A public water and hydropower authority inspects dam faces, intakes and outfalls that are too deep or too confined for divers. It is tendering for a small tethered underwater inspection vehicle, driven from the surface, with a camera, lights, a scanning sonar and a small tool. Two people carry it to the water.

Some jobs are long transits and others are slow sideways passes along a wall, so crews must be able to favour one or the other between dives. They also do their own repairs on site with hand tools. Spares must fit any vehicle of the contract.

Four items come from others:
- The surface supply, with its breaker and insulation monitor.
- The tether, which ends in a shackled grip.
- The sonar, 56 mm across, with four M3 threads on a 32 mm square. It must see all round above the frame.
- The foam float, bought separately. It drops over four M6 threads, 226 mm apart in front and 296 mm behind, with the rows 349 mm apart.

The maker is a small subsea equipment workshop. It can pay for dedicated tools only where a part is needed by the hundred, and two fitters build each vehicle.

| Target | Value |
|---|---|
| Volume | 100 a year |
| Depth | 300 m, IP68, sea or fresh water, 0 to 30 °C |
| Size | within 750 x 450 x 450 mm |
| Mass in air, with float | 18 kg at most |
| Supply | 400 V DC, 1,500 W steady, 3,000 W for a few seconds |
| Thrust ahead | 150 N |
| Thrust sideways, when set for it | 130 N |
| Thrust upward | 100 N |
| Camera view | 80° above and below level |
| Pull on tether, astern | 1,000 N |
| Lift at the lifting point | 540 N |
| Tool | 2 kg |
| Thruster exchange on site | 30 minutes, one person |

**Design reasoning**

**What the brief loads**

At 300 m the sea presses with 3.0 MPa. The lift of 540 N is about three times the weight of an 18 kg vehicle. The tether's 1,000 N is the pull that frees a jammed vehicle, so it must enter the frame directly and never reach a connector. The power limit sets the thrusters: six motors at 4.6 A and 48 V take 1,325 W, which leaves little for anything else.

**Choosing the layout**

I plan on 60 N from each thruster.

| Choice | Taken | Rejected, and why |
|---|---|---|
| Level thrust | four thrusters, toed in | straight ones: 150 N ahead and 130 N sideways need three each way |
| Upward thrust | two, leaning 18° | one gives 60 N of the 100 N needed |
| Motor housings | oil at sea pressure | dry: a rotating lip seal would hold 30 bar |
| Frame | polyethylene plates | aluminium: each kilogram weighs 0.62 kg in the sea and needs float |
| Camera | outside, tilting | behind a dome on the hull: the deck blocks its view upward |

Two 12.7 mm side plates carry a 16 mm deck, and most other things hang from the deck or stand on it. The hull lies low and the float goes on top, which keeps the vehicle upright. Four slanted struts tie the side plates' lower rails to the lifting point.

**Setting thrust by hand**

Each level thruster turns on a pivot under the deck. A countersunk lock screw 40 mm away drops into a seat at 20, 35 or 45°. Slackening two screws frees the thruster, and no motor is needed. Both are reached from above the deck, so the float needs openings there or must come off first.

- All at 20°: 4 × 60 × cos 20° = 226 N ahead.
- All at 45°: 4 × 60 × cos 45° = 170 N ahead, and nearly as much sideways.
- As delivered, fore 35° and aft 45°: 120 × (cos 35° + cos 45°) = 183 N ahead.

The thrust line crosses the pivot's axis, so it doesn't try to turn the setting. It does bend the 4.76 mm stainless foot: 60 N × 60 mm = 3.6 N m, or 56 MPa across the pivot hole.

**A thruster that ignores depth**

A frameless motor drives the 98 mm propeller directly. At 0.13 N m/A, 4.6 A gives 0.6 N m. At 3,100 rpm that is 195 W at the shaft, against an ideal 82 W for 60 N through a 100 mm duct. Back EMF is 0.13 × 325 = 42 V, which 48 V can drive. Going ahead, the fore pair pushes duct first and the aft pair motor first, so the blades have the same section both ways.

A sprung piston on a rolling diaphragm keeps the oil 0.11 to 0.20 bar over the sea. It sweeps 3.3 cm² × 3.5 mm = 1.15 ml each way. Cooling by 20 K and 30 bar should take about 0.4 ml. A vented grease chamber parts the two shaft seals, so neither carries the depth. A 626 bearing takes thrust both ways, and a 696 floats at the tail.

**The one dry hull**

The tube is 108 mm across with a 6 mm wall, 5 mm at the seal seats. Hoop stress there is 2 × 3.0 × 54² / (54² − 49²) = 34 MPa. A long tube of this wall buckles near 32 MPa, ten times the load. The caps' 14 mm floors see 1.24 × 3.0 × 49² / 14² = 46 MPa, about doubled at the centre port. Each cap has two O-rings.

A 3,000 W converter makes 48 V. It sits on an aluminium block that lies in grease on the tube, so its 60 W or so goes into the sea.

**Pointing the camera**

A 270° servo in an oil-filled case drives the camera through 24 and 36 teeth, which gives 180°. Its 0.6 N m becomes 0.9 N m at the camera, less friction. I allow 0.3 N m for steady tilting and 0.8 N m at peak. Looking down, the 32 mm barrel passes through a 44 mm slot in the deck.

**Lifting and towing**

The lift passes through a laminate tab, an aluminium rod and a stainless plate to four posts that grip the deck.
- Tab at its pin: 540 / (4 × 3) = 45 MPa.
- Plate: 540 × 78 / 4 over a section of 174 mm³ = 60 MPa.
- Deck under the aft posts, which stand nearer the rod: 540 × 32 / 46 / 2 = 188 N each, on 79 mm² = 2.4 MPa.

The tow bar sees 1000 / 49 = 20 MPa at its eye. Its two M6 screws press the deck at 500 / (6 × 16) = 5 MPa on average, and harder near its underside, where the pull comes in.

**What the main pieces are made from**

Duct, propeller and guard are needed 600 times a year and are slow to cut from solid, so only they get moulds.

| Pieces | Material | Process | What it asks of the shape |
|---|---|---|---|
| Side plates, deck, gussets, cradles, tool shelf | HDPE | routed | flat outlines, screws into edges |
| Duct, propeller, guard | PA6-GF30 | moulded | draft along the shaft |
| Thruster housings, hull, camera, lamp bodies | 6061, anodised | turned | round, with lead-ins for the O-rings |
| Tilt case and lid, lamp holders | 6061, anodised | milled | few set-ups |
| Vector plates | 6061, red anodised | laser | pivot reamed, seats countersunk |
| Feet, lift plate, upright brackets | 316 | laser, brackets bent | constant thickness |
| Motor and tilt shafts | 316 | turned, ground | lead-ins for seals |
| Struts, posts, rods | 6061 | turned from bar | plain threads |
| Windows | acrylic | turned, polished | flat faces |

Motors, bearings, seals, diaphragms, servo, camera, LEDs, converter and connectors are bought.

**Plugs that fit only their own service**

All outside units are fed from sockets in the hull's caps. Each service has its own pin count and key angle, so a lamp plug can't enter a 48 V socket. The thrusters and the tool share one kind of plug, so the caps' ports need laser numbers and each of these leads a clip-on marker with its cap and port; neither is in the model yet. The thrusters are alike but their leads differ in length, so spares are kept with fore, aft and upright leads. Leads are tied, or cut too short to reach a propeller. The tether's legs are tied under the stern beam, and its grip takes the pull.

**Building and servicing**

1. Build the thrusters, hold each piston at mid stroke, and fill with oil under vacuum.
2. Wire the converter while it lies open, stack the boards over it, slide on the tube and test under vacuum.
3. Fix thrusters, struts and hull to the deck, then mount the camera, lamps and sonar.
4. Add the side plates and what they carry, tie the leads and trim in a tank.

A level thruster comes off with two screws and one plug. An upright one has four screws, one plug and two ties.

**Check against the brief**

| Target | Verdict |
|---|---|
| 100 a year | moulds only for three 600-off parts; the fitters' hours are to be timed |
| 300 m, IP68 | the hull's stresses are low; the camera's acrylic window bends at 1.24 × 3.0 × 14.4² / 7² = 16 MPa, so its creep is to be worked out, as is the heat of motors and converter in 30 °C water; seals to be tested under pressure |
| Size | met without the float: 641 x 390 x 406 mm of 750 x 450 x 450; the float must keep within it too |
| Mass | about 18 kg estimated, 2.5 kg of it for the float; nothing in hand, so to be weighed, and any excess cut from deck and side plates |
| Supply | 29.5 A × 48 V = 1,416 W, about 1,480 W at 400 V; 1 % in hand, to be tested. The tether's loss isn't in it: if the buyer counts the 1,500 W at the surface, the thrusters must run at less current. Peak about 2,500 W |
| Ahead, 150 N | 170 N at the worst setting; to be tested |
| Sideways, 130 N | about 165 N at 45°; to be tested |
| Upward, 100 N | 2 × 60 × cos 18° = 114 N; to be tested |
| Camera view | travel met: 90° each way; the float must leave the view upward clear |
| Tether pull | the bar is lightly stressed; its screws can bend in the soft deck, so to be proof-loaded |
| Lift | tab and plate are lightly stressed; deck and struts to be proof-loaded |
| Tool, 2 kg | met for strength: 20 N × 57 mm over 2,530 mm³ bends the shelf at 0.45 MPa; trim again when it is fitted. The four ballast weights come to only 0.4 kg, so the float must carry the rest |
| Float and sonar | float threads met: 226 and 296 mm apart, rows 349 mm. Once the lifting hook is off, the sonar sees all round if the float stays below its window. Straight on its shelf its window would start at 368 mm, and the lifting tab, which ends at 381 mm, would hide about 3.5°. An 18 mm spacer puts the window at 386 mm; the shelf itself can't go up so far, as the tab starts 7 mm over it |
| Thruster exchange | to be tested |
| Site repairs, spares | hand tools do for exchanges, but refilling a thruster with oil takes a vacuum pump, so spare thrusters must come filled; limits for the spares' fits are still to be drawn |

Trade-offs I accept:
- The camera uses the servo's whole travel, and only friction holds it with the power off.
- At 20° the side thrust is just 82 N, and settings change only out of the water.
- The anode guards only the hull. The other housings rely on their anodising. Whether they need anodes too stays open until a soak in seawater.
- Without its float the vehicle sinks.

design.py (build123d, millimetres) builds the pieces and their assembly, and ends with product, the parts list, where each made piece names the folder of its shop programs. Part 1 of 4:

FILE: design.py
"""Vectored inspection ROV for 300 m, with its float off: an open polyethylene frame, six oil-filled thrusters, one pressure hull and a tilting camera."""
import functools
import math

from build123d import *


# ---- Threads and standard parts
PITCH = {2: 0.4, 2.5: 0.45, 3: 0.5, 4: 0.7, 5: 0.8, 6: 1, 8: 1.25}
CLEAR = {2: 2.2, 2.5: 2.7, 3: 3.4, 4: 4.5, 5: 5.5, 6: 6.6, 8: 9}
KEY = {2.5: 1.5, 3: 2, 4: 2.5, 5: 3, 6: 4, 8: 5}
BUTTON_HEAD = {3: (5.7, 1.65), 4: (7.6, 2.2), 5: (9.5, 2.75), 6: (10.5, 3.3), 8: (14, 4.4)}  # ISO 7380
PAN_HEAD = {2: (4, 1.6), 2.2: (4.2, 1.8), 3: (5.6, 2.4), 4: (8, 3.1)}  # ISO 7045
LOCK_NUT = {3: (5.5, 2.4, 4), 5: (8, 4.7, 6.2), 6: (10, 5.2, 7)}  # ISO 10511
WASHER = {5: (5.3, 10, 1), 6: (6.4, 12, 1.6), 8: (8.4, 16, 1.6)}  # ISO 7089
TIGHT, JOURNAL_D = 0.01, 6.007  # interference of a bearing or pin in its bore; the bearings' 6 m5 journals
SINK = 2.24  # ISO 10642 head, in diameters
UP, DOWN, AHEAD, ASTERN, PORT, STARBOARD = (0, 0, 1), (0, 0, -1), (1, 0, 0), (-1, 0, 0), (0, 1, 0), (0, -1, 0)
STANDING, HANGING = (Align.CENTER, Align.CENTER, Align.MIN), (Align.CENTER, Align.CENTER, Align.MAX)
SIDES = (-1, 1)  # starboard, port

# ---- Side plates; outlines are (x, z, corner radius)
SHEET, EDGE_R = 12.7, 3
OUT_Y = 187.5
IN_Y = OUT_Y - SHEET
MID_X = 10  # the upright thrusters and the lifting point's struts are centred here
HALF_L, PLATE_H, RAIL_Z, WAIST_Z = 300, 365, 73, 210
SIDE_END = [(195, 0, 200), (260, 9, 18), (HALF_L, 145, 150), (HALF_L, PLATE_H, 130)]
STRUT_X, STRUT_Z = (-109, 127), 83
LOBE = [(42, RAIL_Z, 10), (0, 102, 28), (-42, RAIL_Z, 10)]
LOWER_BAY = [(-263, WAIST_Z, 20), (-45, WAIST_Z, 8), (-45, 254, 14), (62, 254, 14), (62, WAIST_Z, 8), (263, WAIST_Z, 20), (263, 135, 100), (247, RAIL_Z, 12),
             *[(x + dx, z, r) for x in STRUT_X[::-1] for dx, z, r in LOBE], (-247, RAIL_Z, 12), (-263, 135, 100)]
SILL_Z, LINTEL_Z = 245, 331
SIDE_WINDOWS = [[(95, SILL_Z, 20), (267, SILL_Z, 18), (238, LINTEL_Z, 85), (95, LINTEL_Z, 20)],
                [(-73, SILL_Z, 20), (-267, SILL_Z, 18), (-238, LINTEL_Z, 85), (-73, LINTEL_Z, 20)],
                [(-41, 287, 14), (62, 287, 14), (62, 338, 14), (-41, 338, 14)]]
RAIL_SLOTS, RAIL_SLOT_Z, RAIL_SLOT_W = [(-242, -4), (23, 236)], 39, 19
ROW_D = 6.4  # accessory holes, for M6
TOP_ROW = [(-170 + 20 * k, 347) for k in range(18)]
MID_ROW = [(-31 + 20 * k, 270) for k in range(5)]
RAIL_X0, RAIL_PITCH = -227, 19.5
RAIL_ROW = [(RAIL_X0 + RAIL_PITCH * k, 60) for k in range(25)]
KEEL_ROW = [(RAIL_X0 + RAIL_PITCH * k, 15) for k in range(23)]

# ---- Deck; outlines are (x, y, corner radius) of the port half
DECK_Z, DECK_T = 227, 16
DECK_TOP, DECK_UNDER = DECK_Z + DECK_T / 2, DECK_Z - DECK_T / 2
SLOT_Y, LOBE_X, LOBE_Y, LOBE_BEVEL = 22, 325, 116, 5
DECK_HALF = [(186, SLOT_Y, 10), (LOBE_X, SLOT_Y, 6), (LOBE_X, 70, 60), (321, LOBE_Y, 4), (297, LOBE_Y, 5), (297, 140, 10), (278, 156, 10), (278, IN_Y, 4),
             (60, IN_Y, 4), (60, 108, 16), (-40, 108, 16), (-40, IN_Y, 4), (-290, IN_Y, 6), (-290, 160, 6), (-310, 148, 14), (-310, 22, 6), (-300, 14, 6)]
DECK_WINDOWS = [[(279, 50, 8), (299, 50, 8), (297, 104, 8), (279, 104, 8)],
                [(-298, 32, 14), (-266, 32, 14), (-266, 138, 14), (-298, 138, 14)],
                [(-242, 42, 6), (-162, 42, 6), (-152, 56, 6), (-112, 56, 6), (-112, 140, 6), (-208, 140, 8), (-242, 112, 8)],
                [(93, 62, 6), (112, 62, 8), (144, 72, 8), (144, 144, 6), (93, 144, 6)],
                [(163, 106, 6), (208, 86, 9), (221, 103, 9), (180, 138, 6), (163, 130, 6)]]
DECK_HATCH = [(54, -24, 10), (84, -24, 10), (84, 24, 10), (54, 24, 10)]
WELL_X, WELL_D = 138, 70  # the leads from the deck go down here
DECK_SCREW_X, DOWEL_IN, DOWEL_D = (-235, -75, 95, 183), 15, 10
FLOAT_RODS, FLOAT_ROD_H, FLOAT_NUT_THREAD = [(154, 113), (-195, 148)], 108, 18
STOP_AT, STOP_D, STOP_H = (268, 102), 16, 28
BOBBINS, BOBBIN_H, CABLE_POST, CABLE_POST_D = [(104, -86), (126, -84)], 14, (106, 52), 13
ANCHOR_X, ANCHOR_SPAN, ANCHOR_T, ANCHOR_H = -253, 30, 12.7, 14
ANCHOR_EYE, ANCHOR_EYE_D, ANCHOR_LUG_T, ANCHOR_SHOULDER = -56, 7, 7, -46  # from between its bolts: the eye lies at the stern, over and behind the aft ducts
STERN_TIE_X, STERN_TIE_Y, STERN_TAP_L, TAIL_BOLT, TAIL_LEAN = -304, (-96, -68, -40), 11, (-277, 148), 8  # the tether's way along the stern beam, and its connectors' place on the starboard aft post

# ---- Gussets, bumpers, struts and lifting point
GUSSET_X = (MID_X - 69, MID_X + 69)
GUSSET = [(0, 0), (73, 0), (73, 15, 8), (23, 62, 8), (0, 62)]  # from the corner between deck and side plate
GUSSET_EYE = [(12, 10, 5), (50, 10, 5), (12, 44, 5)]
GUSSET_TOP_SCREW, GUSSET_FOOT_SCREW, SMALL_EDGE_R = 51, 60, 2
BUMPER_X, BUMPER_D, CHEEK_SCREW_X = 308, 8, 289
CHEEK_L, CHEEK_W, CHEEK_H, CHEEK_X, CHEEK_SOCKET = 35, 22, 19, 282, 16
BUMPER_END_Y = IN_Y + (SHEET - CHEEK_W) / 2 + CHEEK_SOCKET
BUMPER_L, BUMPER_SCREW_Y, BUMPER_NECK_R, BUMPER_NECK_W = 160, (75, 103), 3.2, 5
POST_H, BALL_D, STRUT_D, STRUT_SEAM = 21, 16, 8, 17.5
STRUT_PITCH, STRUT_THREAD, STRUT_PAST, BALL_TAP_L, POST_TAP_L = 1, 10, 1.5, 11, 12  # the strut's M8 x 1 ends screw in past the balls' centres
STRUT_RISE, STRUT_RUN = DECK_UNDER - POST_H - STRUT_Z, 95
STRUT_WAY = Vector(STRUT_RUN, STRUT_RISE, STRUT_RISE)
STRUT_L = round(STRUT_WAY.length + 2 * STRUT_PAST)
STRUT_ANGLE = math.degrees(math.acos(STRUT_RISE / STRUT_WAY.length))
BALL_INWARD = Vector(DOWN).rotate(Axis.Y, STRUT_ANGLE)
BALL_MOUTH = Vector(0, 0, POST_H) - BALL_INWARD * BALL_D / 2
LIFT_POSTS = [(x, s * (IN_Y - POST_H - STRUT_RISE)) for x in (STRUT_X[0] + STRUT_RUN, STRUT_X[1] - STRUT_RUN) for s in SIDES]
LIFT_PLATE_T, LIFT_ROD_D, LIFT_ROD_H, LIFT_PIN_DOWN = 4.76, 13, 105, 10
TAB_W, TAB_T, TAB_BELOW, TAB_ABOVE, TAB_EYE, TAB_EYE_D = 23, 3, 8, 46, 30, 7
SONAR_X, SONAR_Z, SONAR_SHELF_T, PILLAR_X, SONAR_HOLES = -60, 320, 8, (-97, -23), 32
SONAR_BODY_H, SONAR_BOOT_H, SONAR_BOOT_D = 48, 15, 50
SONAR_SPACER_H = 18  # lifts the sonar's window over the lifting tab
PILLAR_H = SONAR_Z - SONAR_SHELF_T - DECK_TOP
TOOL_SHELF = [(128, 0), (222, 0), (218, 82, 12), (188, 84, 14), (134, 29, 10)]  # from the starboard plate
TOOL_SCREWS, TOOL_STUD, TOOL_HOLES = (RAIL_ROW[19], RAIL_ROW[22]), (197, 57), [(178, 22), (214, 22)]
WEIGHT_D, WEIGHT_L = 28, 22
WEIGHTS = [(KEEL_ROW[0], -1), (KEEL_ROW[15], -1), (KEEL_ROW[0], 1), (KEEL_ROW[15], 1)]
STRAP_AT, STRAP_UP, STRAP_IN = RAIL_ROW[14], 19, 13

# ---- Thruster: z runs from the tail cap to the outlet, +x to the duct's pad; profiles are (r, z)
CAN_R, BORE_R, SPIGOT_R, GROOVE_R = 20, 18, 17.97, 16.8
CAN_Z, CAN_END = 14, 91
MOUTH_R, MOUTH_L, CAN_SCREW_IN, CAN_TAP_L, BAIL_ANGLES = 18.4, 5.3, 3.6, 6.8, (90, 270)  # the O-rings slip past the screw holes in the wider mouths
STATOR_Z, STACK, AIR_R, WINDING, RIM_R = 40, 36, 10.5, 3.5, 16.9
CARRIER_Z, BOARD_Z, CARRIER_FLOOR, REAR_BEARING_Z, FRONT_BEARING_Z, SEAL_Z, SEAL_W = 24.6, 27.7, 28.5, 31, 80, 87.2, 7
WAVE_H, LAND_R, SHAFT_END, ROTOR_OVER = 0.9, 2.99, 133.5, 0.5
RING_Z, GROOVE_W = (21.8, 83.2), 2.15  # 33 x 1.5 O-rings
HUB_Z, NOSE_END, NOSE_R, EAR_T, DUCT_SCREW_X = 98, 106, 10.5, 3.5, 16.3
GLAND_Z, GLAND_FLAT, FILL_ANGLE, GREASE_Z, BLEED_ANGLE, BLEED_R, BLEED_D, BREATHER_D = 7, 18.5, -50, 94.5, 50, 12.7, 2, 1.5
COVER_H, COVER_R, COVER_SCREW_R, COVER_SCREW_ANGLES, COVER_SEAT = 10.5, 19.5, 16.3, (45, 225), 4
NOSE_LAND_R, NOSE_VENT_Z, NOSE_VENT_SLOPE = 7, 86.3, 35  # the way for the air from behind the inner seal to the bleed gallery
NOSE_VENT_L = (BLEED_R - NOSE_LAND_R) / math.cos(math.radians(NOSE_VENT_SLOPE))
TAIL_ROOM_R, TAIL_ROOM_Z = 15.3, 20.3  # the room for the driver board's parts; 1.45 of metal parts it from the can screws' threads
# Compensator, drawn at mid stroke: 3.3 cm2 over 3.5 mm each way is 1.15 ml, and its spring keeps the oil 0.11 to 0.20 bar over the sea.
# Water 20 K colder and 30 bar take 0.4 ml from a thruster's and 0.55 ml from the tilt case's.
# To charge it, an M2.5 screw with a washer goes through the cover into the piston's stem and holds the piston at mid stroke.
# The oil is filled and degassed under vacuum, fill and bleed screws are closed, and that screw is taken out: the spring then bears on the oil.
DIAPHRAGM_R, DIAPHRAGM_SEAT, DIAPHRAGM_T, DIAPHRAGM_FOLD, CYLINDER_R, COVER_ROOM, COVER_HOLE = 13.5, 0.8, 0.4, 2.85, 11, 7.5, 6
PISTON_R, PISTON_H, PISTON_CROWN, PISTON_SKIRT, STEM_D, STEM_L, STEM_TAP_L = 9.5, 4, 1.5, 2.5, 5.2, 5.2, 3
DRIVER_D, DRIVER_SCREW_Y, OIL_WAY_X, OIL_WAY_D, BOARD_T = 32.6, 13, 12.5, 8, 1.6
LEAD_PADS_X, PAD_PITCH, OIL_HOLE_X, OIL_HOLE_D = 0.9, 2.2, 13.5, 2.5
BAIL_D, BAIL_Y, BAIL_R, BAIL_END, BAIL_THREAD = 3, 23, 12, 106.5, 10
DUCT_Z, DUCT_END, THROAT_R, DUCT_R, OUTLET_R = 92, 136.5, 50, 54.5, 53
PAD_X, PAD_W, PAD_END, PAD_Z, PAD_STOCK, PAD_WALL = 58, 14, 134, (104, 128), 0.5, 2.3
STRIP_L, STRIP_W, STRIP_T, STRIP_Z, POCKET_DRAFT = 32, 8, 3.04, sum(PAD_Z) / 2, 0.6  # two M4 screws clamp the pad's wall between the mount and this strip
CORE_PRINT = (1, 6)
SPOKE_ANGLES = (45, 135, 225, 315)
PROP_D, PROP_PITCH, BLADES, PROP_Z, PROP_HUB_R, PROP_HUB_L, BLADE_Z = 98, 65, 3, 107, 11.5, 18, 10
PROP_HUB_TIP_R, PROP_BORE = 11.3, 6.1
BLADE_ROWS = [(6, 6.4), (14, 5), (22, 3.4), (31, 2.4), (41, 2), (52, 1.7)]  # radius, thickness along the shaft
BLADE_PLAN = [(9.2, -4.6), (47, -25, 7), (56, 0), (47, 25, 7), (9.2, 4.6)]
PIN_D, PIN_L, PIN_Z = 2, 12, 109
GUARD_Z, GUARD_H, GUARD_RING_R, CONE_R, CONE_H = 127, 9, 27, 12.5, 25
GUARD_SCREW_R, GUARD_EAR_W, GUARD_EAR_T, GUARD_PILOT = 54.8, 5.6, 3, (1.8, 8)

# ---- Where the thrusters sit
VECTOR_T, FOOT_T, FOOT_W, BUSH_H, PIVOT_D = 3.04, 4.76, 22, 5.2, 8
PIVOT_Z, INDEX_R, INDEX_ANGLES, INDEX_SLOT, INDEX_SEAT = 80, 40, (20, 35, 45), 4.3, 8.3
VECTOR_UNDER = DECK_UNDER - VECTOR_T
LEVEL_Z = VECTOR_UNDER - FOOT_T - PAD_X
FORE_PIVOT, FORE_ANGLE, AFT_PIVOT, AFT_ANGLE = (206, 100), 35, (-233, 88), 45
FORE_PLATE = [(88, 36, 6), (124, 44, 6), (226, 84, 6), (226, 130, 6), (190, 156, 6), (88, 156, 6)]  # outline
AFT_PLATE = [(-256, 18, 6), (-160, 18, 6), (-160, 52, 6), (-98, 52, 6), (-98, 144, 6), (-160, 144, 6), (-175, 158, 6), (-222, 158, 6), (-256, 128, 6)]  # outline
FORE_PLATE_SCREWS = [(97, 44), (115, 150), (158, 149), (212, 128), (168, 76)]
AFT_PLATE_SCREWS = [(-203, 27), (-105, 62), (-105, 134), (-218, 149), (-249, 122)]
UPRIGHT_Y, UPRIGHT_Z, CANT = 163, 188.5, 18
BRACKET_T, BRACKET_W, BRACKET_R, BRACKET_CORNER, BRACKET_TOE, BRACKET_TOE_R = 4.76, 30, 5, 12, 44, 5
BRACKET_HOLES = [(x, y) for x in (-7.5, 7.5) for y in (52, 68)]  # M5, for screws from under the deck

# ---- Pressure hull, along x
HULL_X, HULL_Z, HULL_L, HULL_R, HULL_BORE_R, SEAT_R = -36, 125, 200, 54, 48, 49
CAP_R, CAP_FLANGE, CAP_H, CAP_SPIGOT, CAP_FLOOR = 55, 12, 24, 24, 10
HULL_MOUTH_R, HULL_MOUTH_L, FLOOR_TAP_L = 49.8, 7, 9.5
EARTH_AT, EARTH_SEAT_D, EARTH_SEAT, LUG_T = (10, 12), 11, 0.3, 0.8  # the earth lug's spot face, cut bare after anodising
BOND_R, BOND_D, TOOTHED_T = 53.5, 8.5, 0.5  # a bare spot face and a toothed washer under each cap's top screw
PRY_R, PRY_W, PRY_DEPTH = 50.5, 12.7, 2
CAP_GROOVES, CAP_GROOVE_W, CAP_GROOVE_R, CAP_SCREW_IN, CAP_SCREW_ANGLES = (11.5, 18.5), 4.2, 46.2, 4.5, (90, 210, 330)
PORT_R, PORTS, PORT_THREAD, CENTRE_THREAD, ANODE_ANGLE = 31, 7, (10, 1), (16, 1.5), 152
ANODE_D, ANODE_H = 16, 8
PORT_ANGLES = [90 + 360 * k / PORTS for k in range(PORTS)]
CRADLE_X = [HULL_X + s * (HULL_L + CAP_FLANGE) / 2 for s in (1, -1)]
CRADLE_Y, CRADLE_SCREW_Y, CRADLE_LOW, CRADLE_SEAT = 44, 34, 40, 70  # the last two are heights over the hull's axis
SPREADER_X, SPREADER_L, SPREADER_W, SPREADER_DROP = -2, 140, 64, 30  # from the hull's middle
SPREADER_R = HULL_BORE_R - 0.02
CONVERTER, CONVERTER_X = (111, 40, 14), 8
CONVERTER_SCREWS = [(CONVERTER_X - 38, 14), (CONVERTER_X + 38, -14)]
STACK_AT, STANDOFF_H, LONG_STANDOFF_H = [(x, y) for x in (-26, 56) for y in (-24, 24)], 20, 30
BOARD_FRONT = 76  # the fore cap's plugs go on this edge along the hull's axis, 24 inside the tube's mouth
POWER_BOARD, CONTROL_BOARD, BOARD_CORNER, BOARD_HOLE = (131, 76), (108, 58), 3, 3.2
OUTLETS = [(69.5, -17), (69.5, 17), (-48, -28), (-48, 28), (-48, -14), (-48, 14), (-48, 0)]  # the thrusters' plugs on the power board, then the tool's
LAMP_OUTLETS, LINK_PLUGS = [(70, -30), (70, 30)], [(24, 34), (24, 16)]
BUS_TERMINALS = {"GND": ("J12", (55, -7)), "+48V": ("J8", (55, 7))}
TERMINAL_W, TERMINAL_H, TERMINAL_HOLE, LOCK_WASHER = 10, 6.5, 4.3, (4.1, 7.6, 0.9)
TERMINAL_PINS = [(4.435 * i, 4.435 * k) for i in (-1, 0, 1) for k in (-1, 0, 1) if i or k]  # of a REDCUBE WP-THRBU
LINK_NETS = ["+12V_AUX", "GND", "BUS_A", "BUS_B", "DIM", "VBUS"]
SIGNAL_PLUGS = {"camera": ("J2", (72, -14), ["+12V_CAMERA", "CAMERA_GND", "VIDEO", "VIDEO_RETURN"]), "tilt": ("J3", (72, 13), ["+7V4", "GND", "TILT"]),
                "sonar": ("J4", (72, 0), ["+12V_SONAR", "GND", "SONAR_A", "SONAR_B"]), "depth": ("J5", (-28, 13), ["+3V3", "GND", "SCL", "SDA"]),
                "tether": ("J6", (-28, -13.5), ["LINE_A", "LINE_B", "VIDEO_P", "VIDEO_N", "SCREEN"])}  # on the control board
LINK_T, LINK_W, LINK_H, LINK_R, LINK_HOLE, LINK_SCREW_UP, LINK_SCREW_X = 1.9, 14, 19, 2, 5, 13, (-68, -60)
LINK_X = -HULL_L / 2 - CAP_FLOOR
FUSE_AT, FUSE_BOX, FUSE_OFFSET, FUSE_UP, FUSE_BASE, FUSE_LUG_X = (-56, -22), (28, 12, 14), 10, 9.5, 3, 11
INLET_AT, INLET_BOX, INLET_MOUTH, INLET_LUG_UP, INLET_LUG_PITCH = (-56, 24), (13, 9, 19), (9.8, 5.6, 9), 8, 6  # the 400 V socket, for a Mini-Fit plug of 2 pins
STEADY_H, BUFFER_D, BUFFER_H = 10, 8, 9  # the tube's roof squeezes each buffer by 1.1: 80 N in all press the spreader on the bore

# ---- Camera and its tilt drive; the drive's pieces have z toward starboard and y up, from the tilt axis
TILT_X, TILT_Z, CAMERA_PITCH = 208, 251, 3
TILT_UP = TILT_Z - DECK_TOP
CAMERA_R, CAMERA_TAIL, CAMERA_JOINT, CAMERA_L, WINDOW_T, CAMERA_FLAT = 16, -14, 13, 68, 7, 14.5
CAMERA_THREAD, CAMERA_SPIGOT, MODULE_D, MODULE_L, MODULE_Z = 27, 16, 19, 60.8, 20
HOOD_R, LIGHT_RING_R, LIGHT_RING_Z, LIGHT_RING_H = 6.5, 10.2, 55, 5  # the module's lens hood ends at the pane, so that its ring of LEDs can't shine back into it
SHAFT_Y, SHAFT_END_Y, SHAFT_FLAT, SHAFT_BORE, SHAFT_D, WHEEL_HUB_R = 8, 71, 3.4, 8, 7.96, 8.5
BLOCK_Y, BLOCK_T, BLOCK_TOP, BLOCK_SCREWS = 25, 14, 8, (-17, 24, 60)
CASE_Y, CASE_DEPTH, CASE_ROOM, GASKET_T, LID_T, LID_BOSS, LID_BUSH = 59, 38, 18, 0.8, 5, 13.3, 6
TILT_SEAL_W, TILT_SEAL_GAP = 5, 2
LID_SCALLOPS, LID_SCALLOP = [(-19, 9), (40, 9)], (22, 9.525, 2)  # between the lid's corner ears: length, width, depth
CASE = [(-18, -TILT_UP, 4), (39, -TILT_UP, 4), (39, 35, 6), (-18, 35, 6)]
CASE_POCKET = [(-14, -12.5, 10), (13, -12.5, 7), (13, 2, 2), (35, 2, 7), (35, 30, 10), (-14, 30, 10)]
CASE_SCREWS = [(-14.2, -12.4), (35.2, -12.4), (34.8, 30.8), (-13.8, 30.8)]
CASE_EARS, CASE_EAR_T, CASE_GLAND, CASE_BLEED = (-25.5, 46.5), 6, (16, 9), (11, 12)
CASE_FLANGE, CASE_BACK_R = 11, 12  # behind the ears of the lid's screws, the top corners are rounder
CASE_FILL = (0, 9)  # under the gland
CASE_VENT = Pos(20, 4, -CASE_DEPTH) * Rot(0, 0, -25)  # seat of the oil's diaphragm
MODULE, PINION_TEETH, WHEEL_TEETH, GEAR_W, GEAR_Y, BACKLASH = 0.6, 24, 36, 5, 60, 0.08
SPLINE_L, SPLINE_IN, SPLINE_PLAY = 3, 6, 0.03
PINION_W, PINION_GAP, PINION_WEB, PINION_HOLE, PINION_SEAT, PINION_RELIEF = 5.8, 0.4, 1.2, 3.2, 6.2, (5.2, 0.5)  # its screw clamps the web on the spline's end
SPLINE_DEPTH = SPLINE_L - PINION_GAP
MESH_ANGLE, WHEEL_SCREW_ANGLE = 50, 180 - CAMERA_PITCH
SERVO_AT = Vector(MODULE * (PINION_TEETH + WHEEL_TEETH) / 2, 0).rotate(Axis.Z, MESH_ANGLE)
SERVO, SERVO_MID, SERVO_EARS, SERVO_UP, SERVO_COLLAR = (22.8, 12.2, 22.7), 5.3, (-8.6, 19.2), 6.8, 10.8
LAMP_X, LAMP_Y, LAMP_Z, LAMP_L, LAMP_R, LAMP_NECK_R, HOLDER_X, HOLDER_T = 241, 157, 267, 40, 12, 9, 247, 8
LAMP_ROOM, LAMP_WINDOW_T, LED_H, LAMP_SEAT, LAMP_RING_UP, LAMP_CLIP_W = 13, 5.7, 5, 32.5, 3.5, 0.8
LAMP_LEAD_R, LAMP_MOUTH_L, LAMP_LEAD_L = 10.4, 0.8, 1.1  # the O-ring's lead-ins, at the mouth and behind the snap ring's groove

# ---- Screw patterns on the deck
ANCHOR_BOLTS = [(ANCHOR_X + s * ANCHOR_SPAN / 2, 0) for s in SIDES]
BUMPER_SCREWS = [(BUMPER_X, s * y) for s in SIDES for y in BUMPER_SCREW_Y]
GUSSET_SCREWS = [(x, IN_Y - GUSSET_FOOT_SCREW) for x in GUSSET_X]
PILLARS = [(x, 0) for x in PILLAR_X]
BRACKET_SCREWS = [(MID_X + x, y) for x, y in BRACKET_HOLES]
BLOCK_FEET = [(TILT_X + x, BLOCK_Y + BLOCK_T / 2) for x in BLOCK_SCREWS]
CASE_FEET = [(TILT_X + x, CASE_Y + CASE_DEPTH / 2) for x in CASE_EARS]

# ---- Wet connectors and what holds the leads
ELBOW_H, ELBOW_L, PENETRATOR_H = 13, 18, 20
POTTING_R, POTTING_IN = 2.8, 7.5
STUD_L, SOCKET_H, PLUG_H, ANGLE_PLUG_H = 14, 13, 34, 19
TETHER_SOCKET_D, TETHER_SOCKET_H, TETHER_PLUG_H, TETHER_PLUG_L = 19, 24, 35, 20
# Each service has its own pins and its own angle between two keys, so that no plug enters another's socket: socket, plug, pins, angle
WET_PAIRS = {"48 V": ("Bulkhead socket", "Angle plug", 4, 170), "lamp": ("Lamp socket", "Straight plug", 2, 50), "tilt": ("Tilt socket", "Tilt plug", 3, 80),
             "camera": ("Camera socket", "Camera plug", 5, 110), "sonar": ("Sonar socket", "Sonar lead plug", 6, 140)}
SOCKET_D, SOCKET_KEY_W, SOCKET_KEY_R = 12, 2, 7.2
INLINE_L, INLINE_BACK, CLIP_EYE, CLIP_T, TOOL_PLUG_L = 68, 12, (16, 9.4), 3, 92
TIE_OFFSET, TIE_H = 10, 5.5
SPLICE_AT, SPLICE_L = (-128, -158), 64


# ---- Helpers
def place(at, z=UP, x=None):
    """A place whose z axis points that way."""
    return Location(Plane(at, x_dir=x, z_dir=z))


def polar(r, angle, z=0):
    return Vector(r, 0, z).rotate(Axis.Z, angle)


def radial(r, angle, z):
    """A place on a round face, looking outward."""
    return place(polar(r, angle, z), polar(1, angle), UP)


def outline(corners):
    """A face through (u, v) or (u, v, corner radius)."""
    points = [Vector(c[0], c[1]) for c in corners]
    turns = []
    for k, c in enumerate(corners):
        here = points[k]
        back, on = (points[k - 1] - here).normalized(), (points[(k + 1) % len(points)] - here).normalized()
        r, half = c[2] if len(c) > 2 else 0, math.radians(back.get_angle(on)) / 2
        turns.append([here + back * r / math.tan(half), here + (back + on).normalized() * (r / math.sin(half) - r), here + on * r / math.tan(half)] if r else [here])
    edges = [Edge.make_three_point_arc(*t) for t in turns if len(t) == 3]
    edges += [Edge.make_line(turns[k - 1][-1], t[0]) for k, t in enumerate(turns) if (turns[k - 1][-1] - t[0]).length > 1e-6]
    face = Face(Wire(edges))
    return face if face.normal_at().Z > 0 else -face


def flipped(corners):
    return [(c[0], -c[1], *c[2:]) for c in corners[::-1]]


def turned(profile, mode=Mode.ADD):
    """Revolves an (r, z) profile about z."""
    revolve(Plane.XZ * outline(profile), Axis.Z, mode=mode)


def groove(r, floor, z, width):
    """The corners of a groove in a profile that runs toward +z."""
    return [(r, z - width / 2), (floor, z - width / 2), (floor, z + width / 2), (r, z + width / 2)]


def drilled(at, into, d, depth):
    with Locations(place(at, into)):
        Cylinder(d / 2, depth, align=STANDING, mode=Mode.SUBTRACT)


def tapped(at, into, d, depth, pitch=None):
    """A blind thread, and the tap drill's hole two pitches beyond it."""
    pitch = pitch or PITCH[d]
    drilled(at, into, d, depth)
    drilled(at, into, round(d - pitch + 0.01, 1), depth + 2 * pitch)


def countersunk(at, into, d, depth):
    drilled(at, into, CLEAR[d], depth)
    with Locations(place(at, into)):
        Cone(SINK * d / 2, d / 2, (SINK - 1) * d / 2, align=STANDING, mode=Mode.SUBTRACT)


def hexagon(across, z, height, mode=Mode.ADD):
    extrude(Plane.XY.offset(z) * outline([tuple(polar(across / math.sqrt(3), 60 * k))[:2] for k in range(6)]), height, mode=mode)


def gear_face(teeth, root_fillet=0):
    """Involute teeth of 20 degrees, one of them on +x."""
    pitch_r = MODULE * teeth / 2
    base, root, tip = pitch_r * math.cos(math.radians(20)), pitch_r - 1.25 * MODULE, pitch_r + MODULE
    involute = lambda r: math.degrees(math.tan(a := math.acos(min(base / r, 1))) - a)
    half = lambda r: 90 / teeth - math.degrees(BACKLASH / 2 / pitch_r) + involute(pitch_r) - involute(r) + root_fillet * max(root + MODULE - r, 0)
    radii, edges = [root + (tip - root) * k / 5 for k in range(6)], []
    for k in range(teeth):
        a, step = 360 * k / teeth, 360 / teeth
        edges += [Edge.make_spline([polar(r, a + s * half(r)) for r in radii]) for s in SIDES]
        edges.append(Edge.make_three_point_arc(polar(tip, a - half(tip)), polar(tip, a), polar(tip, a + half(tip))))
        edges.append(Edge.make_three_point_arc(polar(root, a + half(root)), polar(root, a + step / 2), polar(root, a + step - half(root))))
    return Face(Wire(edges))


# ---- Frame
def make_side_plate():
    with BuildPart() as plate:
        with BuildSketch():
            add(outline(SIDE_END + [(-x, z, r) for x, z, r in SIDE_END[::-1]]))
            for window in [LOWER_BAY, *SIDE_WINDOWS]:
                add(outline(window), mode=Mode.SUBTRACT)
            for x0, x1 in RAIL_SLOTS:
                with Locations(((x0 + x1) / 2, RAIL_SLOT_Z)):
                    SlotOverall(x1 - x0, RAIL_SLOT_W, mode=Mode.SUBTRACT)
        extrude(amount=SHEET / 2, both=True)
        fillet(plate.edges().filter_by(Plane.XY), EDGE_R)
        with Locations(*TOP_ROW, *MID_ROW, *RAIL_ROW, *KEEL_ROW, *[(x, DECK_Z) for x in (*DECK_SCREW_X, CHEEK_SCREW_X)],
                       *[(x, DECK_TOP + GUSSET_TOP_SCREW) for x in GUSSET_X], *[(x, STRUT_Z) for x in STRUT_X]):
            Hole(ROW_D / 2)
        with Locations(TAIL_BOLT):
            Hole(CLEAR[5] / 2)
    return plate.part


def deck_holes():
    """The holes through the deck by diameter; 4, 5 and 6 are tapped."""
    return {16: [(0, 0)],
            DOWEL_D + 0.2: both([(x, IN_Y - DOWEL_IN) for x in DECK_SCREW_X]),
            CLEAR[6]: [*both([(x, CRADLE_SCREW_Y) for x in CRADLE_X]), *LIFT_POSTS, *ANCHOR_BOLTS],
            6: both(FLOAT_RODS),
            CLEAR[5]: [*both([AFT_PLATE_SCREWS[0], FORE_PLATE_SCREWS[0], *GUSSET_SCREWS, *BRACKET_SCREWS]), SPLICE_AT, *PILLARS],
            5: [*both([STOP_AT, *FORE_PLATE_SCREWS[1:], *AFT_PLATE_SCREWS[1:]]), tuple(INLINE_CLIP.position)[:2], CABLE_POST],
            CLEAR[4]: both([(HOLDER_X, LAMP_Y)]),
            4: [*BLOCK_FEET, *CASE_FEET, *[tuple(p.position)[:2] for p in TIE_MOUNTS.values()]]}


def make_deck():
    with BuildPart() as deck:
        with BuildSketch():
            add(outline(DECK_HALF + flipped(DECK_HALF)))
            for window in [DECK_HATCH, *DECK_WINDOWS, *map(flipped, DECK_WINDOWS)]:
                add(outline(window), mode=Mode.SUBTRACT)
            with Locations((WELL_X, 0)):
                Circle(WELL_D / 2, mode=Mode.SUBTRACT)
        extrude(amount=DECK_T / 2, both=True)
        fillet(deck.edges().filter_by(Plane.XY), EDGE_R)
        bevel = [(LOBE_X - LOBE_BEVEL - 1, DECK_T / 2 + 1), (LOBE_X + 1, DECK_T / 2 + 1), (LOBE_X + 1, DECK_T / 2 - LOBE_BEVEL - 1)]
        extrude(Plane.XZ * outline(bevel), LOBE_Y + 1, both=True, mode=Mode.SUBTRACT)
        for d, spots in deck_holes().items():
            with Locations(*spots):
                Cylinder(d / 2, DECK_T, mode=Mode.SUBTRACT)
        with Locations(*[place((x, y, 0), (0, -y, 0)) for x, y in both([(x, IN_Y) for x in DECK_SCREW_X])]):
            Cylinder(CLEAR[6] / 2, DOWEL_IN + 10, align=STANDING, mode=Mode.SUBTRACT)
        drilled((BUMPER_X, -LOBE_Y, 0), PORT, BUMPER_D + 0.2, 2 * LOBE_Y)
        for x, y in BUMPER_SCREWS:
            drilled((x, y, 0), AHEAD, 4, 20)
        for y in STERN_TIE_Y:
            tapped((STERN_TIE_X, y, -DECK_T / 2), UP, 4, STERN_TAP_L)
    return deck.part


def make_gusset():
    with BuildPart() as gusset:
        with BuildSketch():
            add(outline(GUSSET))
            add(outline(GUSSET_EYE), mode=Mode.SUBTRACT)
        extrude(amount=SHEET / 2, both=True)
        fillet(gusset.edges().filter_by(Plane.XY), SMALL_EDGE_R)
        with Locations((DOWEL_IN, GUSSET_TOP_SCREW)):
            Hole(DOWEL_D / 2 + 0.1)
        drilled((0, GUSSET_TOP_SCREW, 0), AHEAD, CLEAR[6], DOWEL_IN + 9)
        tapped((GUSSET_FOOT_SCREW, 0, 0), PORT, 5, 16)
    return gusset.part


def make_cradle():
    top = DECK_UNDER - HULL_Z
    half = [(CRADLE_Y, CRADLE_LOW, 2), (CRADLE_Y, top), (14, top), (14, CRADLE_SEAT, 6)]
    with BuildPart() as cradle:
        with BuildSketch():
            add(outline(half + [(-c[0], *c[1:]) for c in half[::-1]]))
            Circle(CAP_R, mode=Mode.SUBTRACT)
        extrude(amount=SHEET / 2, both=True)
        drilled((0, CRADLE_SEAT, 0), STARBOARD, CLEAR[6], CRADLE_SEAT)
        for s in SIDES:
            tapped((s * CRADLE_SCREW_Y, top, 0), STARBOARD, 6, 21)
    return cradle.part


def make_tool_shelf():
    with BuildPart() as shelf:
        extrude(outline(TOOL_SHELF), SHEET / 2, both=True)
        with Locations(TOOL_STUD):
            Hole(6 / 2)
        with Locations(*TOOL_HOLES):
            Hole(CLEAR[3] / 2)
        for x, _ in TOOL_SCREWS:
            tapped((x, 0, 0), PORT, 6, 24)
    return shelf.part


def make_tool_washer():
    with BuildPart() as washer:
        turned([(CLEAR[6] / 2, 0), (20, 0), (20, 2), (19, 3), (CLEAR[6] / 2, 3)])
    return washer.part


def make_bumper_cheek():
    """Straddles the side plate's edge; the rod ends in its socket."""
    with BuildPart() as cheek:
        extrude(Plane.XZ * outline([(0, -CHEEK_H / 2, 4), (CHEEK_L, -CHEEK_H / 2, 9), (CHEEK_L, CHEEK_H / 2, 9), (0, CHEEK_H / 2, 4)]), CHEEK_W / 2, both=True)
        fillet(cheek.edges().filter_by(Plane.XZ), SMALL_EDGE_R)
        Box(2 * (HALF_L - CHEEK_X) + 0.4, SHEET + 0.2, CHEEK_H, mode=Mode.SUBTRACT)
        drilled((CHEEK_SCREW_X - CHEEK_X, CHEEK_W / 2, 0), STARBOARD, CLEAR[5], CHEEK_W)
        drilled((BUMPER_X - CHEEK_X, CHEEK_W / 2, 0), STARBOARD, BUMPER_D + 0.2, CHEEK_SOCKET)
    return cheek.part


def make_rod(d, length):
    with BuildPart() as rod:
        Cylinder(d / 2, length, align=STANDING)
        chamfer(rod.edges().filter_by(GeomType.CIRCLE), 0.8)
    return rod.part


def make_bumper_rod():
    """The deck's set screws stand in its necks; with them slack, it slides inboard and frees the cheek."""
    r = BUMPER_D / 2
    necks = [c for y in BUMPER_SCREW_Y[::-1] for c in groove(r, BUMPER_NECK_R, BUMPER_END_Y - y, BUMPER_NECK_W)]
    with BuildPart() as rod:
        turned([(0, 0), (r - 0.8, 0), (r, 0.8), *necks, (r, BUMPER_L - 0.8), (r - 0.8, BUMPER_L), (0, BUMPER_L)])
    return rod.part


def make_float_rod():
    """Screwed through the deck until it stands on the vector plate; the float's M6 nut goes on its top."""
    return make_rod(6, FLOAT_ROD_H + DECK_T)


def make_strut():
    """Both threads are right-handed, so that it can't leave its fixed posts. These are turned to their angle in a jig, and set with thread lock."""
    r = STRUT_D / 2
    with BuildPart() as strut:
        turned([(0, 0), (r - 0.8, 0), (r, 0.8), *groove(r, r - 0.35, STRUT_SEAM, 0.8), (r, STRUT_L - 0.8), (r - 0.8, STRUT_L), (0, STRUT_L)])
    return strut.part


def make_ball_post(socket=True):
    with BuildPart() as post:
        Cylinder(6, POST_H, align=STANDING)
        with Locations((0, 0, POST_H)):
            Sphere(BALL_D / 2, rotation=(0, 0, 180))
        tapped((0, 0, 0), UP, 6, POST_TAP_L)
        if socket:
            tapped(BALL_MOUTH, BALL_INWARD, STRUT_D, BALL_TAP_L, STRUT_PITCH)
    return post.part


def make_lift_plate():
    (x0, y), (x1, _) = LIFT_POSTS[1], LIFT_POSTS[3]
    half = [(x1 + 9, y + 8, 6), (x1 - 6, y + 8, 6), (x1 - 12, y - 4, 6), (x0 + 12, y - 4, 6), (x0 + 6, y + 8, 6), (x0 - 9, y + 8, 6), (x0 - 9, y - 10, 6), (x0, y - 22, 6)]
    with BuildPart() as plate:
        extrude(outline(half + flipped(half)), LIFT_PLATE_T)
        with Locations(*LIFT_POSTS):
            Hole(CLEAR[6] / 2)
        Hole(CLEAR[8] / 2)
    return plate.part


def make_lift_rod():
    pin = LIFT_ROD_H - LIFT_PIN_DOWN
    with BuildPart() as rod:
        Cylinder(LIFT_ROD_D / 2, LIFT_ROD_H, align=STANDING)
        chamfer(rod.edges().sort_by(Axis.Z)[-1], 0.8)
        tapped((0, 0, 0), UP, 8, 20)
        with Locations((0, 0, pin - TAB_BELOW - 0.2)):
            Box(LIFT_ROD_D, TAB_T + 0.2, LIFT_ROD_H, align=STANDING, mode=Mode.SUBTRACT)
            Cylinder(TAB_T / 2 + 0.1, LIFT_ROD_D, rotation=(0, 90, 0), mode=Mode.SUBTRACT)
        drilled((0, 0, pin), STARBOARD, CLEAR[4], LIFT_ROD_D)
        drilled((0, 0, pin), PORT, 4, LIFT_ROD_D)
    return rod.part


def make_lift_tab():
    w = TAB_W / 2
    with BuildPart() as tab:
        extrude(outline([(w, -TAB_BELOW, 2), (w, TAB_ABOVE - 7, 5), (0, TAB_ABOVE, 9), (-w, TAB_ABOVE - 7, 5), (-w, -TAB_BELOW, 2)]), TAB_T / 2, both=True)
        Hole(4.2 / 2)
        with Locations((0, TAB_EYE)):
            Hole(TAB_EYE_D / 2)
    return tab.part


def make_float_stop():
    with BuildPart() as stop:
        turned([(CLEAR[5] / 2, 0), (STOP_D / 2, 0), (STOP_D / 2, STOP_H, 2), (CLEAR[5] / 2, STOP_H)])
    return stop.part


def make_cable_bobbin():
    with BuildPart() as bobbin:
        turned([(0, 0), (8.5, 0), (8.5, BOBBIN_H, 3), (0, BOBBIN_H)])
        tapped((0, 0, 0), UP, 4, 10)
    return bobbin.part


def make_cable_post():
    with BuildPart() as post:
        turned([(CLEAR[5] / 2, 0), (CABLE_POST_D / 2, 0), (CABLE_POST_D / 2, BOBBIN_H, 1.5), (CLEAR[5] / 2, BOBBIN_H)])
    return post.part


def make_sonar_shelf():
    with BuildPart() as shelf:
        extrude(outline([(-106, -30, 24), (18, -30, 24), (18, 30, 24), (-106, 30, 24)]), -SONAR_SHELF_T)
        Hole(LIFT_ROD_D / 2 + 0.25)
        with Locations(*PILLARS):
            Hole(CLEAR[5] / 2)
        with Locations((SONAR_X, 0)), GridLocations(SONAR_HOLES, SONAR_HOLES, 2, 2):  # the sonar's base, 4 x M3
            Hole(CLEAR[3] / 2)
    return shelf.part


def make_sonar_spacer():
    """Stands between shelf and sonar; its slot lets the air out and the water drain."""
    with BuildPart() as spacer:
        Cylinder(28, SONAR_SPACER_H, align=STANDING)
        Hole(19)
        with GridLocations(SONAR_HOLES, SONAR_HOLES, 2, 2):
            Hole(CLEAR[3] / 2)
        Box(30, 6, SONAR_SPACER_H, align=(Align.MIN, Align.CENTER, Align.MIN), mode=Mode.SUBTRACT)
    return spacer.part


def make_sonar_pillar():
    with BuildPart() as pillar:
        Cylinder(7, PILLAR_H, align=STANDING)
        tapped((0, 0, 0), UP, 5, 16)
        tapped((0, 0, PILLAR_H), DOWN, 5, 16)
    return pillar.part


def make_tether_anchor():
    """A tow bar with an eye for the tether grip's shackle, DIN 82101 size 0.16 (jaw 8) or a 6 mm dee; y points away from the deck."""
    fore, aft = ANCHOR_SPAN / 2 + 8, ANCHOR_EYE - ANCHOR_H / 2
    with BuildPart() as anchor:
        extrude(outline([(fore, 0), (fore, ANCHOR_H, 1.5), (aft, ANCHOR_H, 6.5), (aft, 0, 6.5)]), ANCHOR_T / 2, both=True)
        with Locations(*[(ANCHOR_SHOULDER, 0, s * (ANCHOR_T + ANCHOR_LUG_T) / 2) for s in SIDES]):
            Box(ANCHOR_SPAN, ANCHOR_H, ANCHOR_T, align=(Align.MAX, Align.MIN, Align.CENTER), mode=Mode.SUBTRACT)
        with Locations((ANCHOR_EYE, ANCHOR_H / 2)):
            Hole(ANCHOR_EYE_D / 2)
        for s in SIDES:
            drilled((s * ANCHOR_SPAN / 2, 0, 0), PORT, CLEAR[6], ANCHOR_H)
    return anchor.part


def make_ballast_weight():
    with BuildPart() as weight:
        turned([(0, 0), (WEIGHT_D / 2, 0, 3), (WEIGHT_D / 2, WEIGHT_L, 4), (0, WEIGHT_L)])
        tapped((0, 0, 0), UP, 6, 14)
    return weight.part


# ---- Thruster mounts
def index_seats(pivot, end):
    return [Vector(pivot) + polar(INDEX_R, 90 + end * (90 - a)) for a in INDEX_ANGLES]


def make_vector_plate(corners, pivot, holes, end, small_holes=(), blank=False):
    """The lock screw runs in the slot, and its cone draws the foot up to one of three seats; the pivot's hole is reamed."""
    seats = index_seats(pivot, end)
    with BuildPart() as plate:
        with BuildSketch():
            add(outline(corners))
            with Locations(*holes):
                Circle(CLEAR[5] / 2, mode=Mode.SUBTRACT)
            for at in small_holes:
                with Locations(at):
                    Circle(CLEAR[4] / 2, mode=Mode.SUBTRACT)
            SlotArc(Edge.make_three_point_arc(*seats), INDEX_SLOT, mode=Mode.SUBTRACT)
        extrude(amount=VECTOR_T / 2, both=True)
        if not blank:
            with Locations(pivot):
                Hole(PIVOT_D / 2)
            with Locations(*[place(at + (0, 0, s * VECTOR_T / 2), (0, 0, -s)) for at in seats for s in SIDES]):  # in both faces, so that the plate serves either side
                Cone(INDEX_SEAT / 2, 2, INDEX_SEAT / 2 - 2, align=STANDING, mode=Mode.SUBTRACT)
    return plate.part


def make_fore_vector_plate(blank=False):
    return make_vector_plate(FORE_PLATE, FORE_PIVOT, FORE_PLATE_SCREWS, 1, [(x, -y) for x, y in BOBBINS], blank)


def make_aft_vector_plate(blank=False):
    return make_vector_plate(AFT_PLATE, AFT_PIVOT, AFT_PLATE_SCREWS, -1, blank=blank)


def make_thruster_foot():
    """From the pivot, x toward the duct."""
    x0, x1 = -INDEX_R - 8, PAD_END - PIVOT_Z + 4
    with BuildPart() as foot:
        with BuildSketch(), Locations(((x0 + x1) / 2, 0)):
            SlotOverall(x1 - x0, FOOT_W)
        extrude(amount=-FOOT_T)
        Hole(5 / 2)
        with Locations((-INDEX_R, 0)):
            Hole(4 / 2)
        for z in PAD_Z:
            countersunk((z - PIVOT_Z, 0, 0), DOWN, 4, FOOT_T)
    return foot.part


def make_pivot_bush():
    """Its neck ends 0.3 short of the foot, so that the pivot screw clamps the plate between flange and foot."""
    r, end = PIVOT_D / 2 - 0.04, 0.3
    with BuildPart() as bush:
        turned([(2.55, end), (r - 0.3, end), (r, end + 0.3), (r, VECTOR_T), (6.5, VECTOR_T), (6.5, BUSH_H - 0.3), (6.2, BUSH_H), (2.55, BUSH_H)])
    return bush.part


def bracket_line():
    """The upright bracket's outer face, (y, z) over the deck: toe, heel and top."""
    c, s = math.cos(math.radians(CANT)), math.sin(math.radians(CANT))
    pad = lambda z: Vector(UPRIGHT_Y - z * s - PAD_X * c, UPRIGHT_Z - DECK_TOP + z * c - PAD_X * s)
    top = pad(PAD_END + 4)
    return Vector(BRACKET_TOE, 0), Vector(top.X + top.Y * s / c, 0), top, [pad(z) for z in PAD_Z]


def make_upright_bracket():
    toe, heel, top, holes = bracket_line()
    leg = (top - heel).normalized()
    inward = leg.rotate(Axis.Z, 90)
    inner_heel = heel + Vector(-BRACKET_T / math.tan(math.radians(90 - CANT) / 2), BRACKET_T)
    corners = [(toe, 0), (heel, BRACKET_R + BRACKET_T), (top, 0), (top + inward * BRACKET_T, 0), (inner_heel, BRACKET_R), (toe + Vector(0, BRACKET_T), 0)]
    with BuildPart() as bracket:
        extrude(Plane.YZ * outline([(p.X, p.Y, r) for p, r in corners]), BRACKET_W / 2, both=True)
        for low, r in ((True, BRACKET_TOE_R), (False, BRACKET_CORNER)):
            fillet([e for e in bracket.edges() if abs(e.length - BRACKET_T) < 1e-3 and (e.center().Z < BRACKET_T) == low], r)
        for x, y in BRACKET_HOLES:
            drilled((x, y, 0), UP, 5, BRACKET_T)
        for p in holes:
            drilled((0, p.X, p.Y), (0, inward.X, inward.Y), CLEAR[4], BRACKET_T)
    return bracket.part


# ---- Thruster
def can_screws():
    """The flush screws that pin tail cap and nose in the can; the bail's legs lie over them."""
    return [[radial(CAN_R, a, z) for a in BAIL_ANGLES] for z in (CAN_Z + CAN_SCREW_IN, CAN_END - CAN_SCREW_IN)]


def fill_port(z, angle=FILL_ANGLE, depth=CAN_R):
    """A way for the syringe, with the seat of a self-sealing screw."""
    at, into = polar(CAN_R, angle, z), polar(-1, angle)
    countersunk(at, into, 2.5, 1)
    drilled(at, into, 2.5, 7)
    drilled(at, into, 2.1, depth)


def nose_vent():
    """Where it starts, and its way; it is drilled through the bearing's seat."""
    return polar(NOSE_LAND_R, BLEED_ANGLE, NOSE_VENT_Z), Vector(AHEAD).rotate(Axis.Y, -NOSE_VENT_SLOPE).rotate(Axis.Z, BLEED_ANGLE)

def make_motor_can():
    """Stator, carrier and driver board go in from the tail as one, up to the land."""
    mouth = lambda z, s: [(MOUTH_R + 0.3, z), (MOUTH_R, z + s * 0.6), (MOUTH_R, z + s * MOUTH_L), (BORE_R, z + s * (MOUTH_L + 1.1))]
    with BuildPart() as can:
        turned([(CAN_R, CAN_Z), (CAN_R, CAN_END), *mouth(CAN_END, -1), *groove(BORE_R, 17.3, STATOR_Z + STACK + 0.5, 1)[::-1], *mouth(CAN_Z, 1)[::-1]])  # inside
        for p in sum(can_screws(), []):
            countersunk(p.position, way(p, DOWN), 2.5, 3)
    return can.part


def make_motor_nose():
    """A circlip holds the 626 bearing on its shoulder; two 6 x 16 x 7 shaft seals go in from outside, with the grease chamber between them.
    The chamber's open breather keeps it at sea pressure: the inner seal bears only the compensator's spring, the outer one keeps silt out.
    The bleed screw vents both the motor's room and the boss between bearing and seal."""
    seat, bore, step = FRONT_BEARING_Z, 9.5 - TIGHT / 2, CAN_END - MOUTH_L + 0.1
    with BuildPart() as nose:
        turned([(9.9, seat - 2.6), (11.4, seat - 2.6), (11.4, seat), (SPIGOT_R - 0.3, seat), (SPIGOT_R, seat + 0.8), *groove(SPIGOT_R, GROOVE_R, RING_Z[1], GROOVE_W),
                (SPIGOT_R, step), (MOUTH_R - 0.03, step), (MOUTH_R - 0.03, CAN_END), (CAN_R, CAN_END),
                (CAN_R, HUB_Z - 0.5), (CAN_R - 0.5, HUB_Z), (NOSE_R, HUB_Z), (NOSE_R, NOSE_END - 0.6), (NOSE_R - 0.6, NOSE_END), (8.3, NOSE_END), (8, NOSE_END - 0.9),
                (8, SEAL_Z), (NOSE_LAND_R, SEAL_Z), (NOSE_LAND_R, seat + 6), (bore, seat + 6), *groove(bore, 10, seat - 0.55, 1.1)[::-1], (bore, seat - 2.2)])  # inside
        fill_port(GREASE_Z)
        drilled((0, 0, GREASE_Z + 1), polar(-1, FILL_ANGLE), BREATHER_D, CAN_R)
        fill_port(GREASE_Z, BLEED_ANGLE, CAN_R - BLEED_R + 1.2)
        drilled(polar(BLEED_R, BLEED_ANGLE, seat), UP, BLEED_D, GREASE_Z - seat)
        start, along = nose_vent()
        drilled(start - along * BLEED_D, along, BLEED_D, BLEED_D + NOSE_VENT_L)
        for p in can_screws()[1]:
            tapped(p.position, way(p, DOWN), 2.5, CAN_TAP_L)
        for s in SIDES:
            tapped((s * DUCT_SCREW_X, 0, HUB_Z), DOWN, 3, 5.5)
    return nose.part


def carrier_relief():
    """The floor under the driver board, less a lug at each screw."""
    with BuildSketch(mode=Mode.PRIVATE) as relief:
        Circle(RIM_R)
        with Locations(*[(0, s * (DRIVER_SCREW_Y + 5)) for s in SIDES]):
            SlotCenterToCenter(10, 4.4, rotation=90, mode=Mode.SUBTRACT)
        fillet([v for v in relief.vertices() if abs(v.Y) > RIM_R - 1], 2)
    return relief.face()


def make_bearing_carrier(relieved=True):
    """A 696 bearing slides in its seat against a wave washer; its rim is bonded to the stator. The driver board stands on two lugs, with its copper clear of the metal."""
    seat, face = REAR_BEARING_Z - WAVE_H, REAR_BEARING_Z + 5
    relief = Pos(0, 0, BOARD_Z) * carrier_relief()
    with BuildPart() as carrier:
        turned([(0, BOARD_Z), (RIM_R, BOARD_Z), (RIM_R, CARRIER_Z), (SPIGOT_R, CARRIER_Z), (SPIGOT_R, STATOR_Z - 0.8), (SPIGOT_R - 0.3, STATOR_Z), (RIM_R, STATOR_Z),
                (RIM_R, face), (7.8, face), (7.51, face - 0.3), (7.51, seat), (0, seat)])
        Hole(11 / 2)
        if relieved:
            extrude(relief, CARRIER_FLOOR - BOARD_Z, dir=UP, mode=Mode.SUBTRACT)
        for s in SIDES:
            drilled((s * OIL_WAY_X, 0, BOARD_Z), UP, OIL_WAY_D, face - BOARD_Z)
            drilled((0, s * DRIVER_SCREW_Y, BOARD_Z), UP, 2, face - BOARD_Z)
    return carrier.part


def make_tail_cap():
    end, step = CARRIER_Z - 0.3, CAN_Z + MOUTH_L - 0.1
    with BuildPart() as cap:
        turned([(DIAPHRAGM_R + 0.3, 0), (CAN_R - 0.5, 0), (CAN_R, 0.5), (CAN_R, CAN_Z), (MOUTH_R - 0.03, CAN_Z), (MOUTH_R - 0.03, step), (SPIGOT_R, step),
                *groove(SPIGOT_R, GROOVE_R, RING_Z[0], GROOVE_W), (SPIGOT_R, end - 0.6), (SPIGOT_R - 0.3, end), (TAIL_ROOM_R, end), (TAIL_ROOM_R, TAIL_ROOM_Z), (CYLINDER_R, TAIL_ROOM_Z),
                (CYLINDER_R, DIAPHRAGM_SEAT), (DIAPHRAGM_R + 0.3, DIAPHRAGM_SEAT)])  # inside
        drilled((GLAND_FLAT, 0, GLAND_Z), AHEAD, 12.5, 3)  # spot face and M8 x 1 of the penetrator
        drilled((0, 0, GLAND_Z), AHEAD, 8, CAN_R)
        fill_port(GLAND_Z)
        for p in can_screws()[0]:
            tapped(p.position, way(p, DOWN), 2.5, CAN_TAP_L)
        for a in COVER_SCREW_ANGLES:
            tapped(polar(COVER_SCREW_R, a), UP, 3, 7)
    return cap.part


def make_tail_cover():
    """Clamps the diaphragm and seats its spring. Its hole lets the sea in, takes the charging screw and shows the stem, whose depth tells the oil's level; on a thruster the bail lies in its groove."""
    with BuildPart() as cover:
        turned([(CYLINDER_R, 0), (COVER_R, 0), (COVER_R, -3.6), (8.8, -COVER_H), (COVER_HOLE / 2, -COVER_H), (COVER_HOLE / 2, -COVER_ROOM), (CYLINDER_R, -COVER_ROOM)])
        with Locations((0, 0, BAIL_D / 2 - COVER_H)):
            Box(BAIL_D + 0.2, 2 * CAN_R, BAIL_D, align=HANGING, mode=Mode.SUBTRACT)
        for a in COVER_SCREW_ANGLES:
            drilled(polar(COVER_SCREW_R, a), DOWN, CLEAR[3], COVER_H)
            drilled(polar(COVER_SCREW_R, a, -COVER_SEAT), DOWN, 6.2, COVER_H)
    return cover.part


def make_compensator_piston(blank=False):
    """The spring sits round its stem, whose thread takes the charging screw."""
    with BuildPart() as piston:
        turned([(0, 0), (PISTON_R, 0, 0.5), (PISTON_R, -PISTON_H), (STEM_D / 2, -PISTON_H), (STEM_D / 2, -STEM_L), (0, -STEM_L)])
        if not blank:
            turned([(STEM_D / 2, -PISTON_H), (PISTON_R - PISTON_SKIRT, -PISTON_H), (PISTON_R - PISTON_SKIRT, -PISTON_CROWN), (STEM_D / 2, -PISTON_CROWN)], Mode.SUBTRACT)
            tapped((0, 0, -STEM_L), UP, 2.5, STEM_TAP_L)
    return piston.part


def make_motor_shaft(stock=0):
    """Journals and seal lands are ground, from that much stock; the M5 end takes the propeller's lock nut."""
    z0, z1, collar, end = REAR_BEARING_Z, FRONT_BEARING_Z, STATOR_Z + STACK + ROTOR_OVER, PROP_Z + PROP_HUB_L - 1
    journal, land = max(JOURNAL_D / 2, LAND_R + stock), LAND_R + stock
    with BuildPart() as shaft:
        turned([(0, z0 + 2.5), (1.45, z0), (2.6, z0), (journal, z0 + 0.6), (journal, z0 + 5), (3.7, z0 + 5), (3.98, z0 + 5.6), (3.98, collar), (4.7, collar), (4.7, z1),
                (journal, z1), (journal, z1 + 6), (2.85, z1 + 6), (2.85, z1 + 6.8), (land, z1 + 6.8), (land, end - 1.4), (2.5, end),
                *([(2.5, SHAFT_END)] if stock else [(2.5, SHAFT_END - 0.5), (2, SHAFT_END)]), (1.45, SHAFT_END), (0, SHAFT_END - 2.5)])
        drilled((0, -4, PIN_Z), PORT, PIN_D - TIGHT, 8)
    return shaft.part


def make_driver_board():
    with BuildPart() as board:
        Cylinder(DRIVER_D / 2, BOARD_T, align=STANDING)
        with Locations(*[(0, s * DRIVER_SCREW_Y) for s in SIDES]):
            Hole(CLEAR[2] / 2)
        with Locations((OIL_HOLE_X, 0)):  # lets the oil through from motor to diaphragm
            Hole(OIL_HOLE_D / 2)
    return board.part


def make_bail():
    with BuildPart() as bail:
        with BuildLine(Plane.YZ):
            FilletPolyline((BAIL_Y, BAIL_END), (BAIL_Y, -COVER_H), (-BAIL_Y, -COVER_H), (-BAIL_Y, BAIL_END), radius=BAIL_R)
        with BuildSketch(Plane.XY.offset(BAIL_END)), Locations((0, BAIL_Y)):
            Circle(BAIL_D / 2)
        sweep()
    return bail.part


def vane(r0, r1, angle, z, height, root, tip, mode=Mode.ADD):
    """A radial rib that tapers toward +z."""
    extrude(Plane(polar(r0, angle, z), x_dir=polar(1, angle + 90), z_dir=polar(1, angle)) * outline([(-root / 2, 0), (root / 2, 0), (tip / 2, height), (-tip / 2, height)]), r1 - r0, mode=mode)
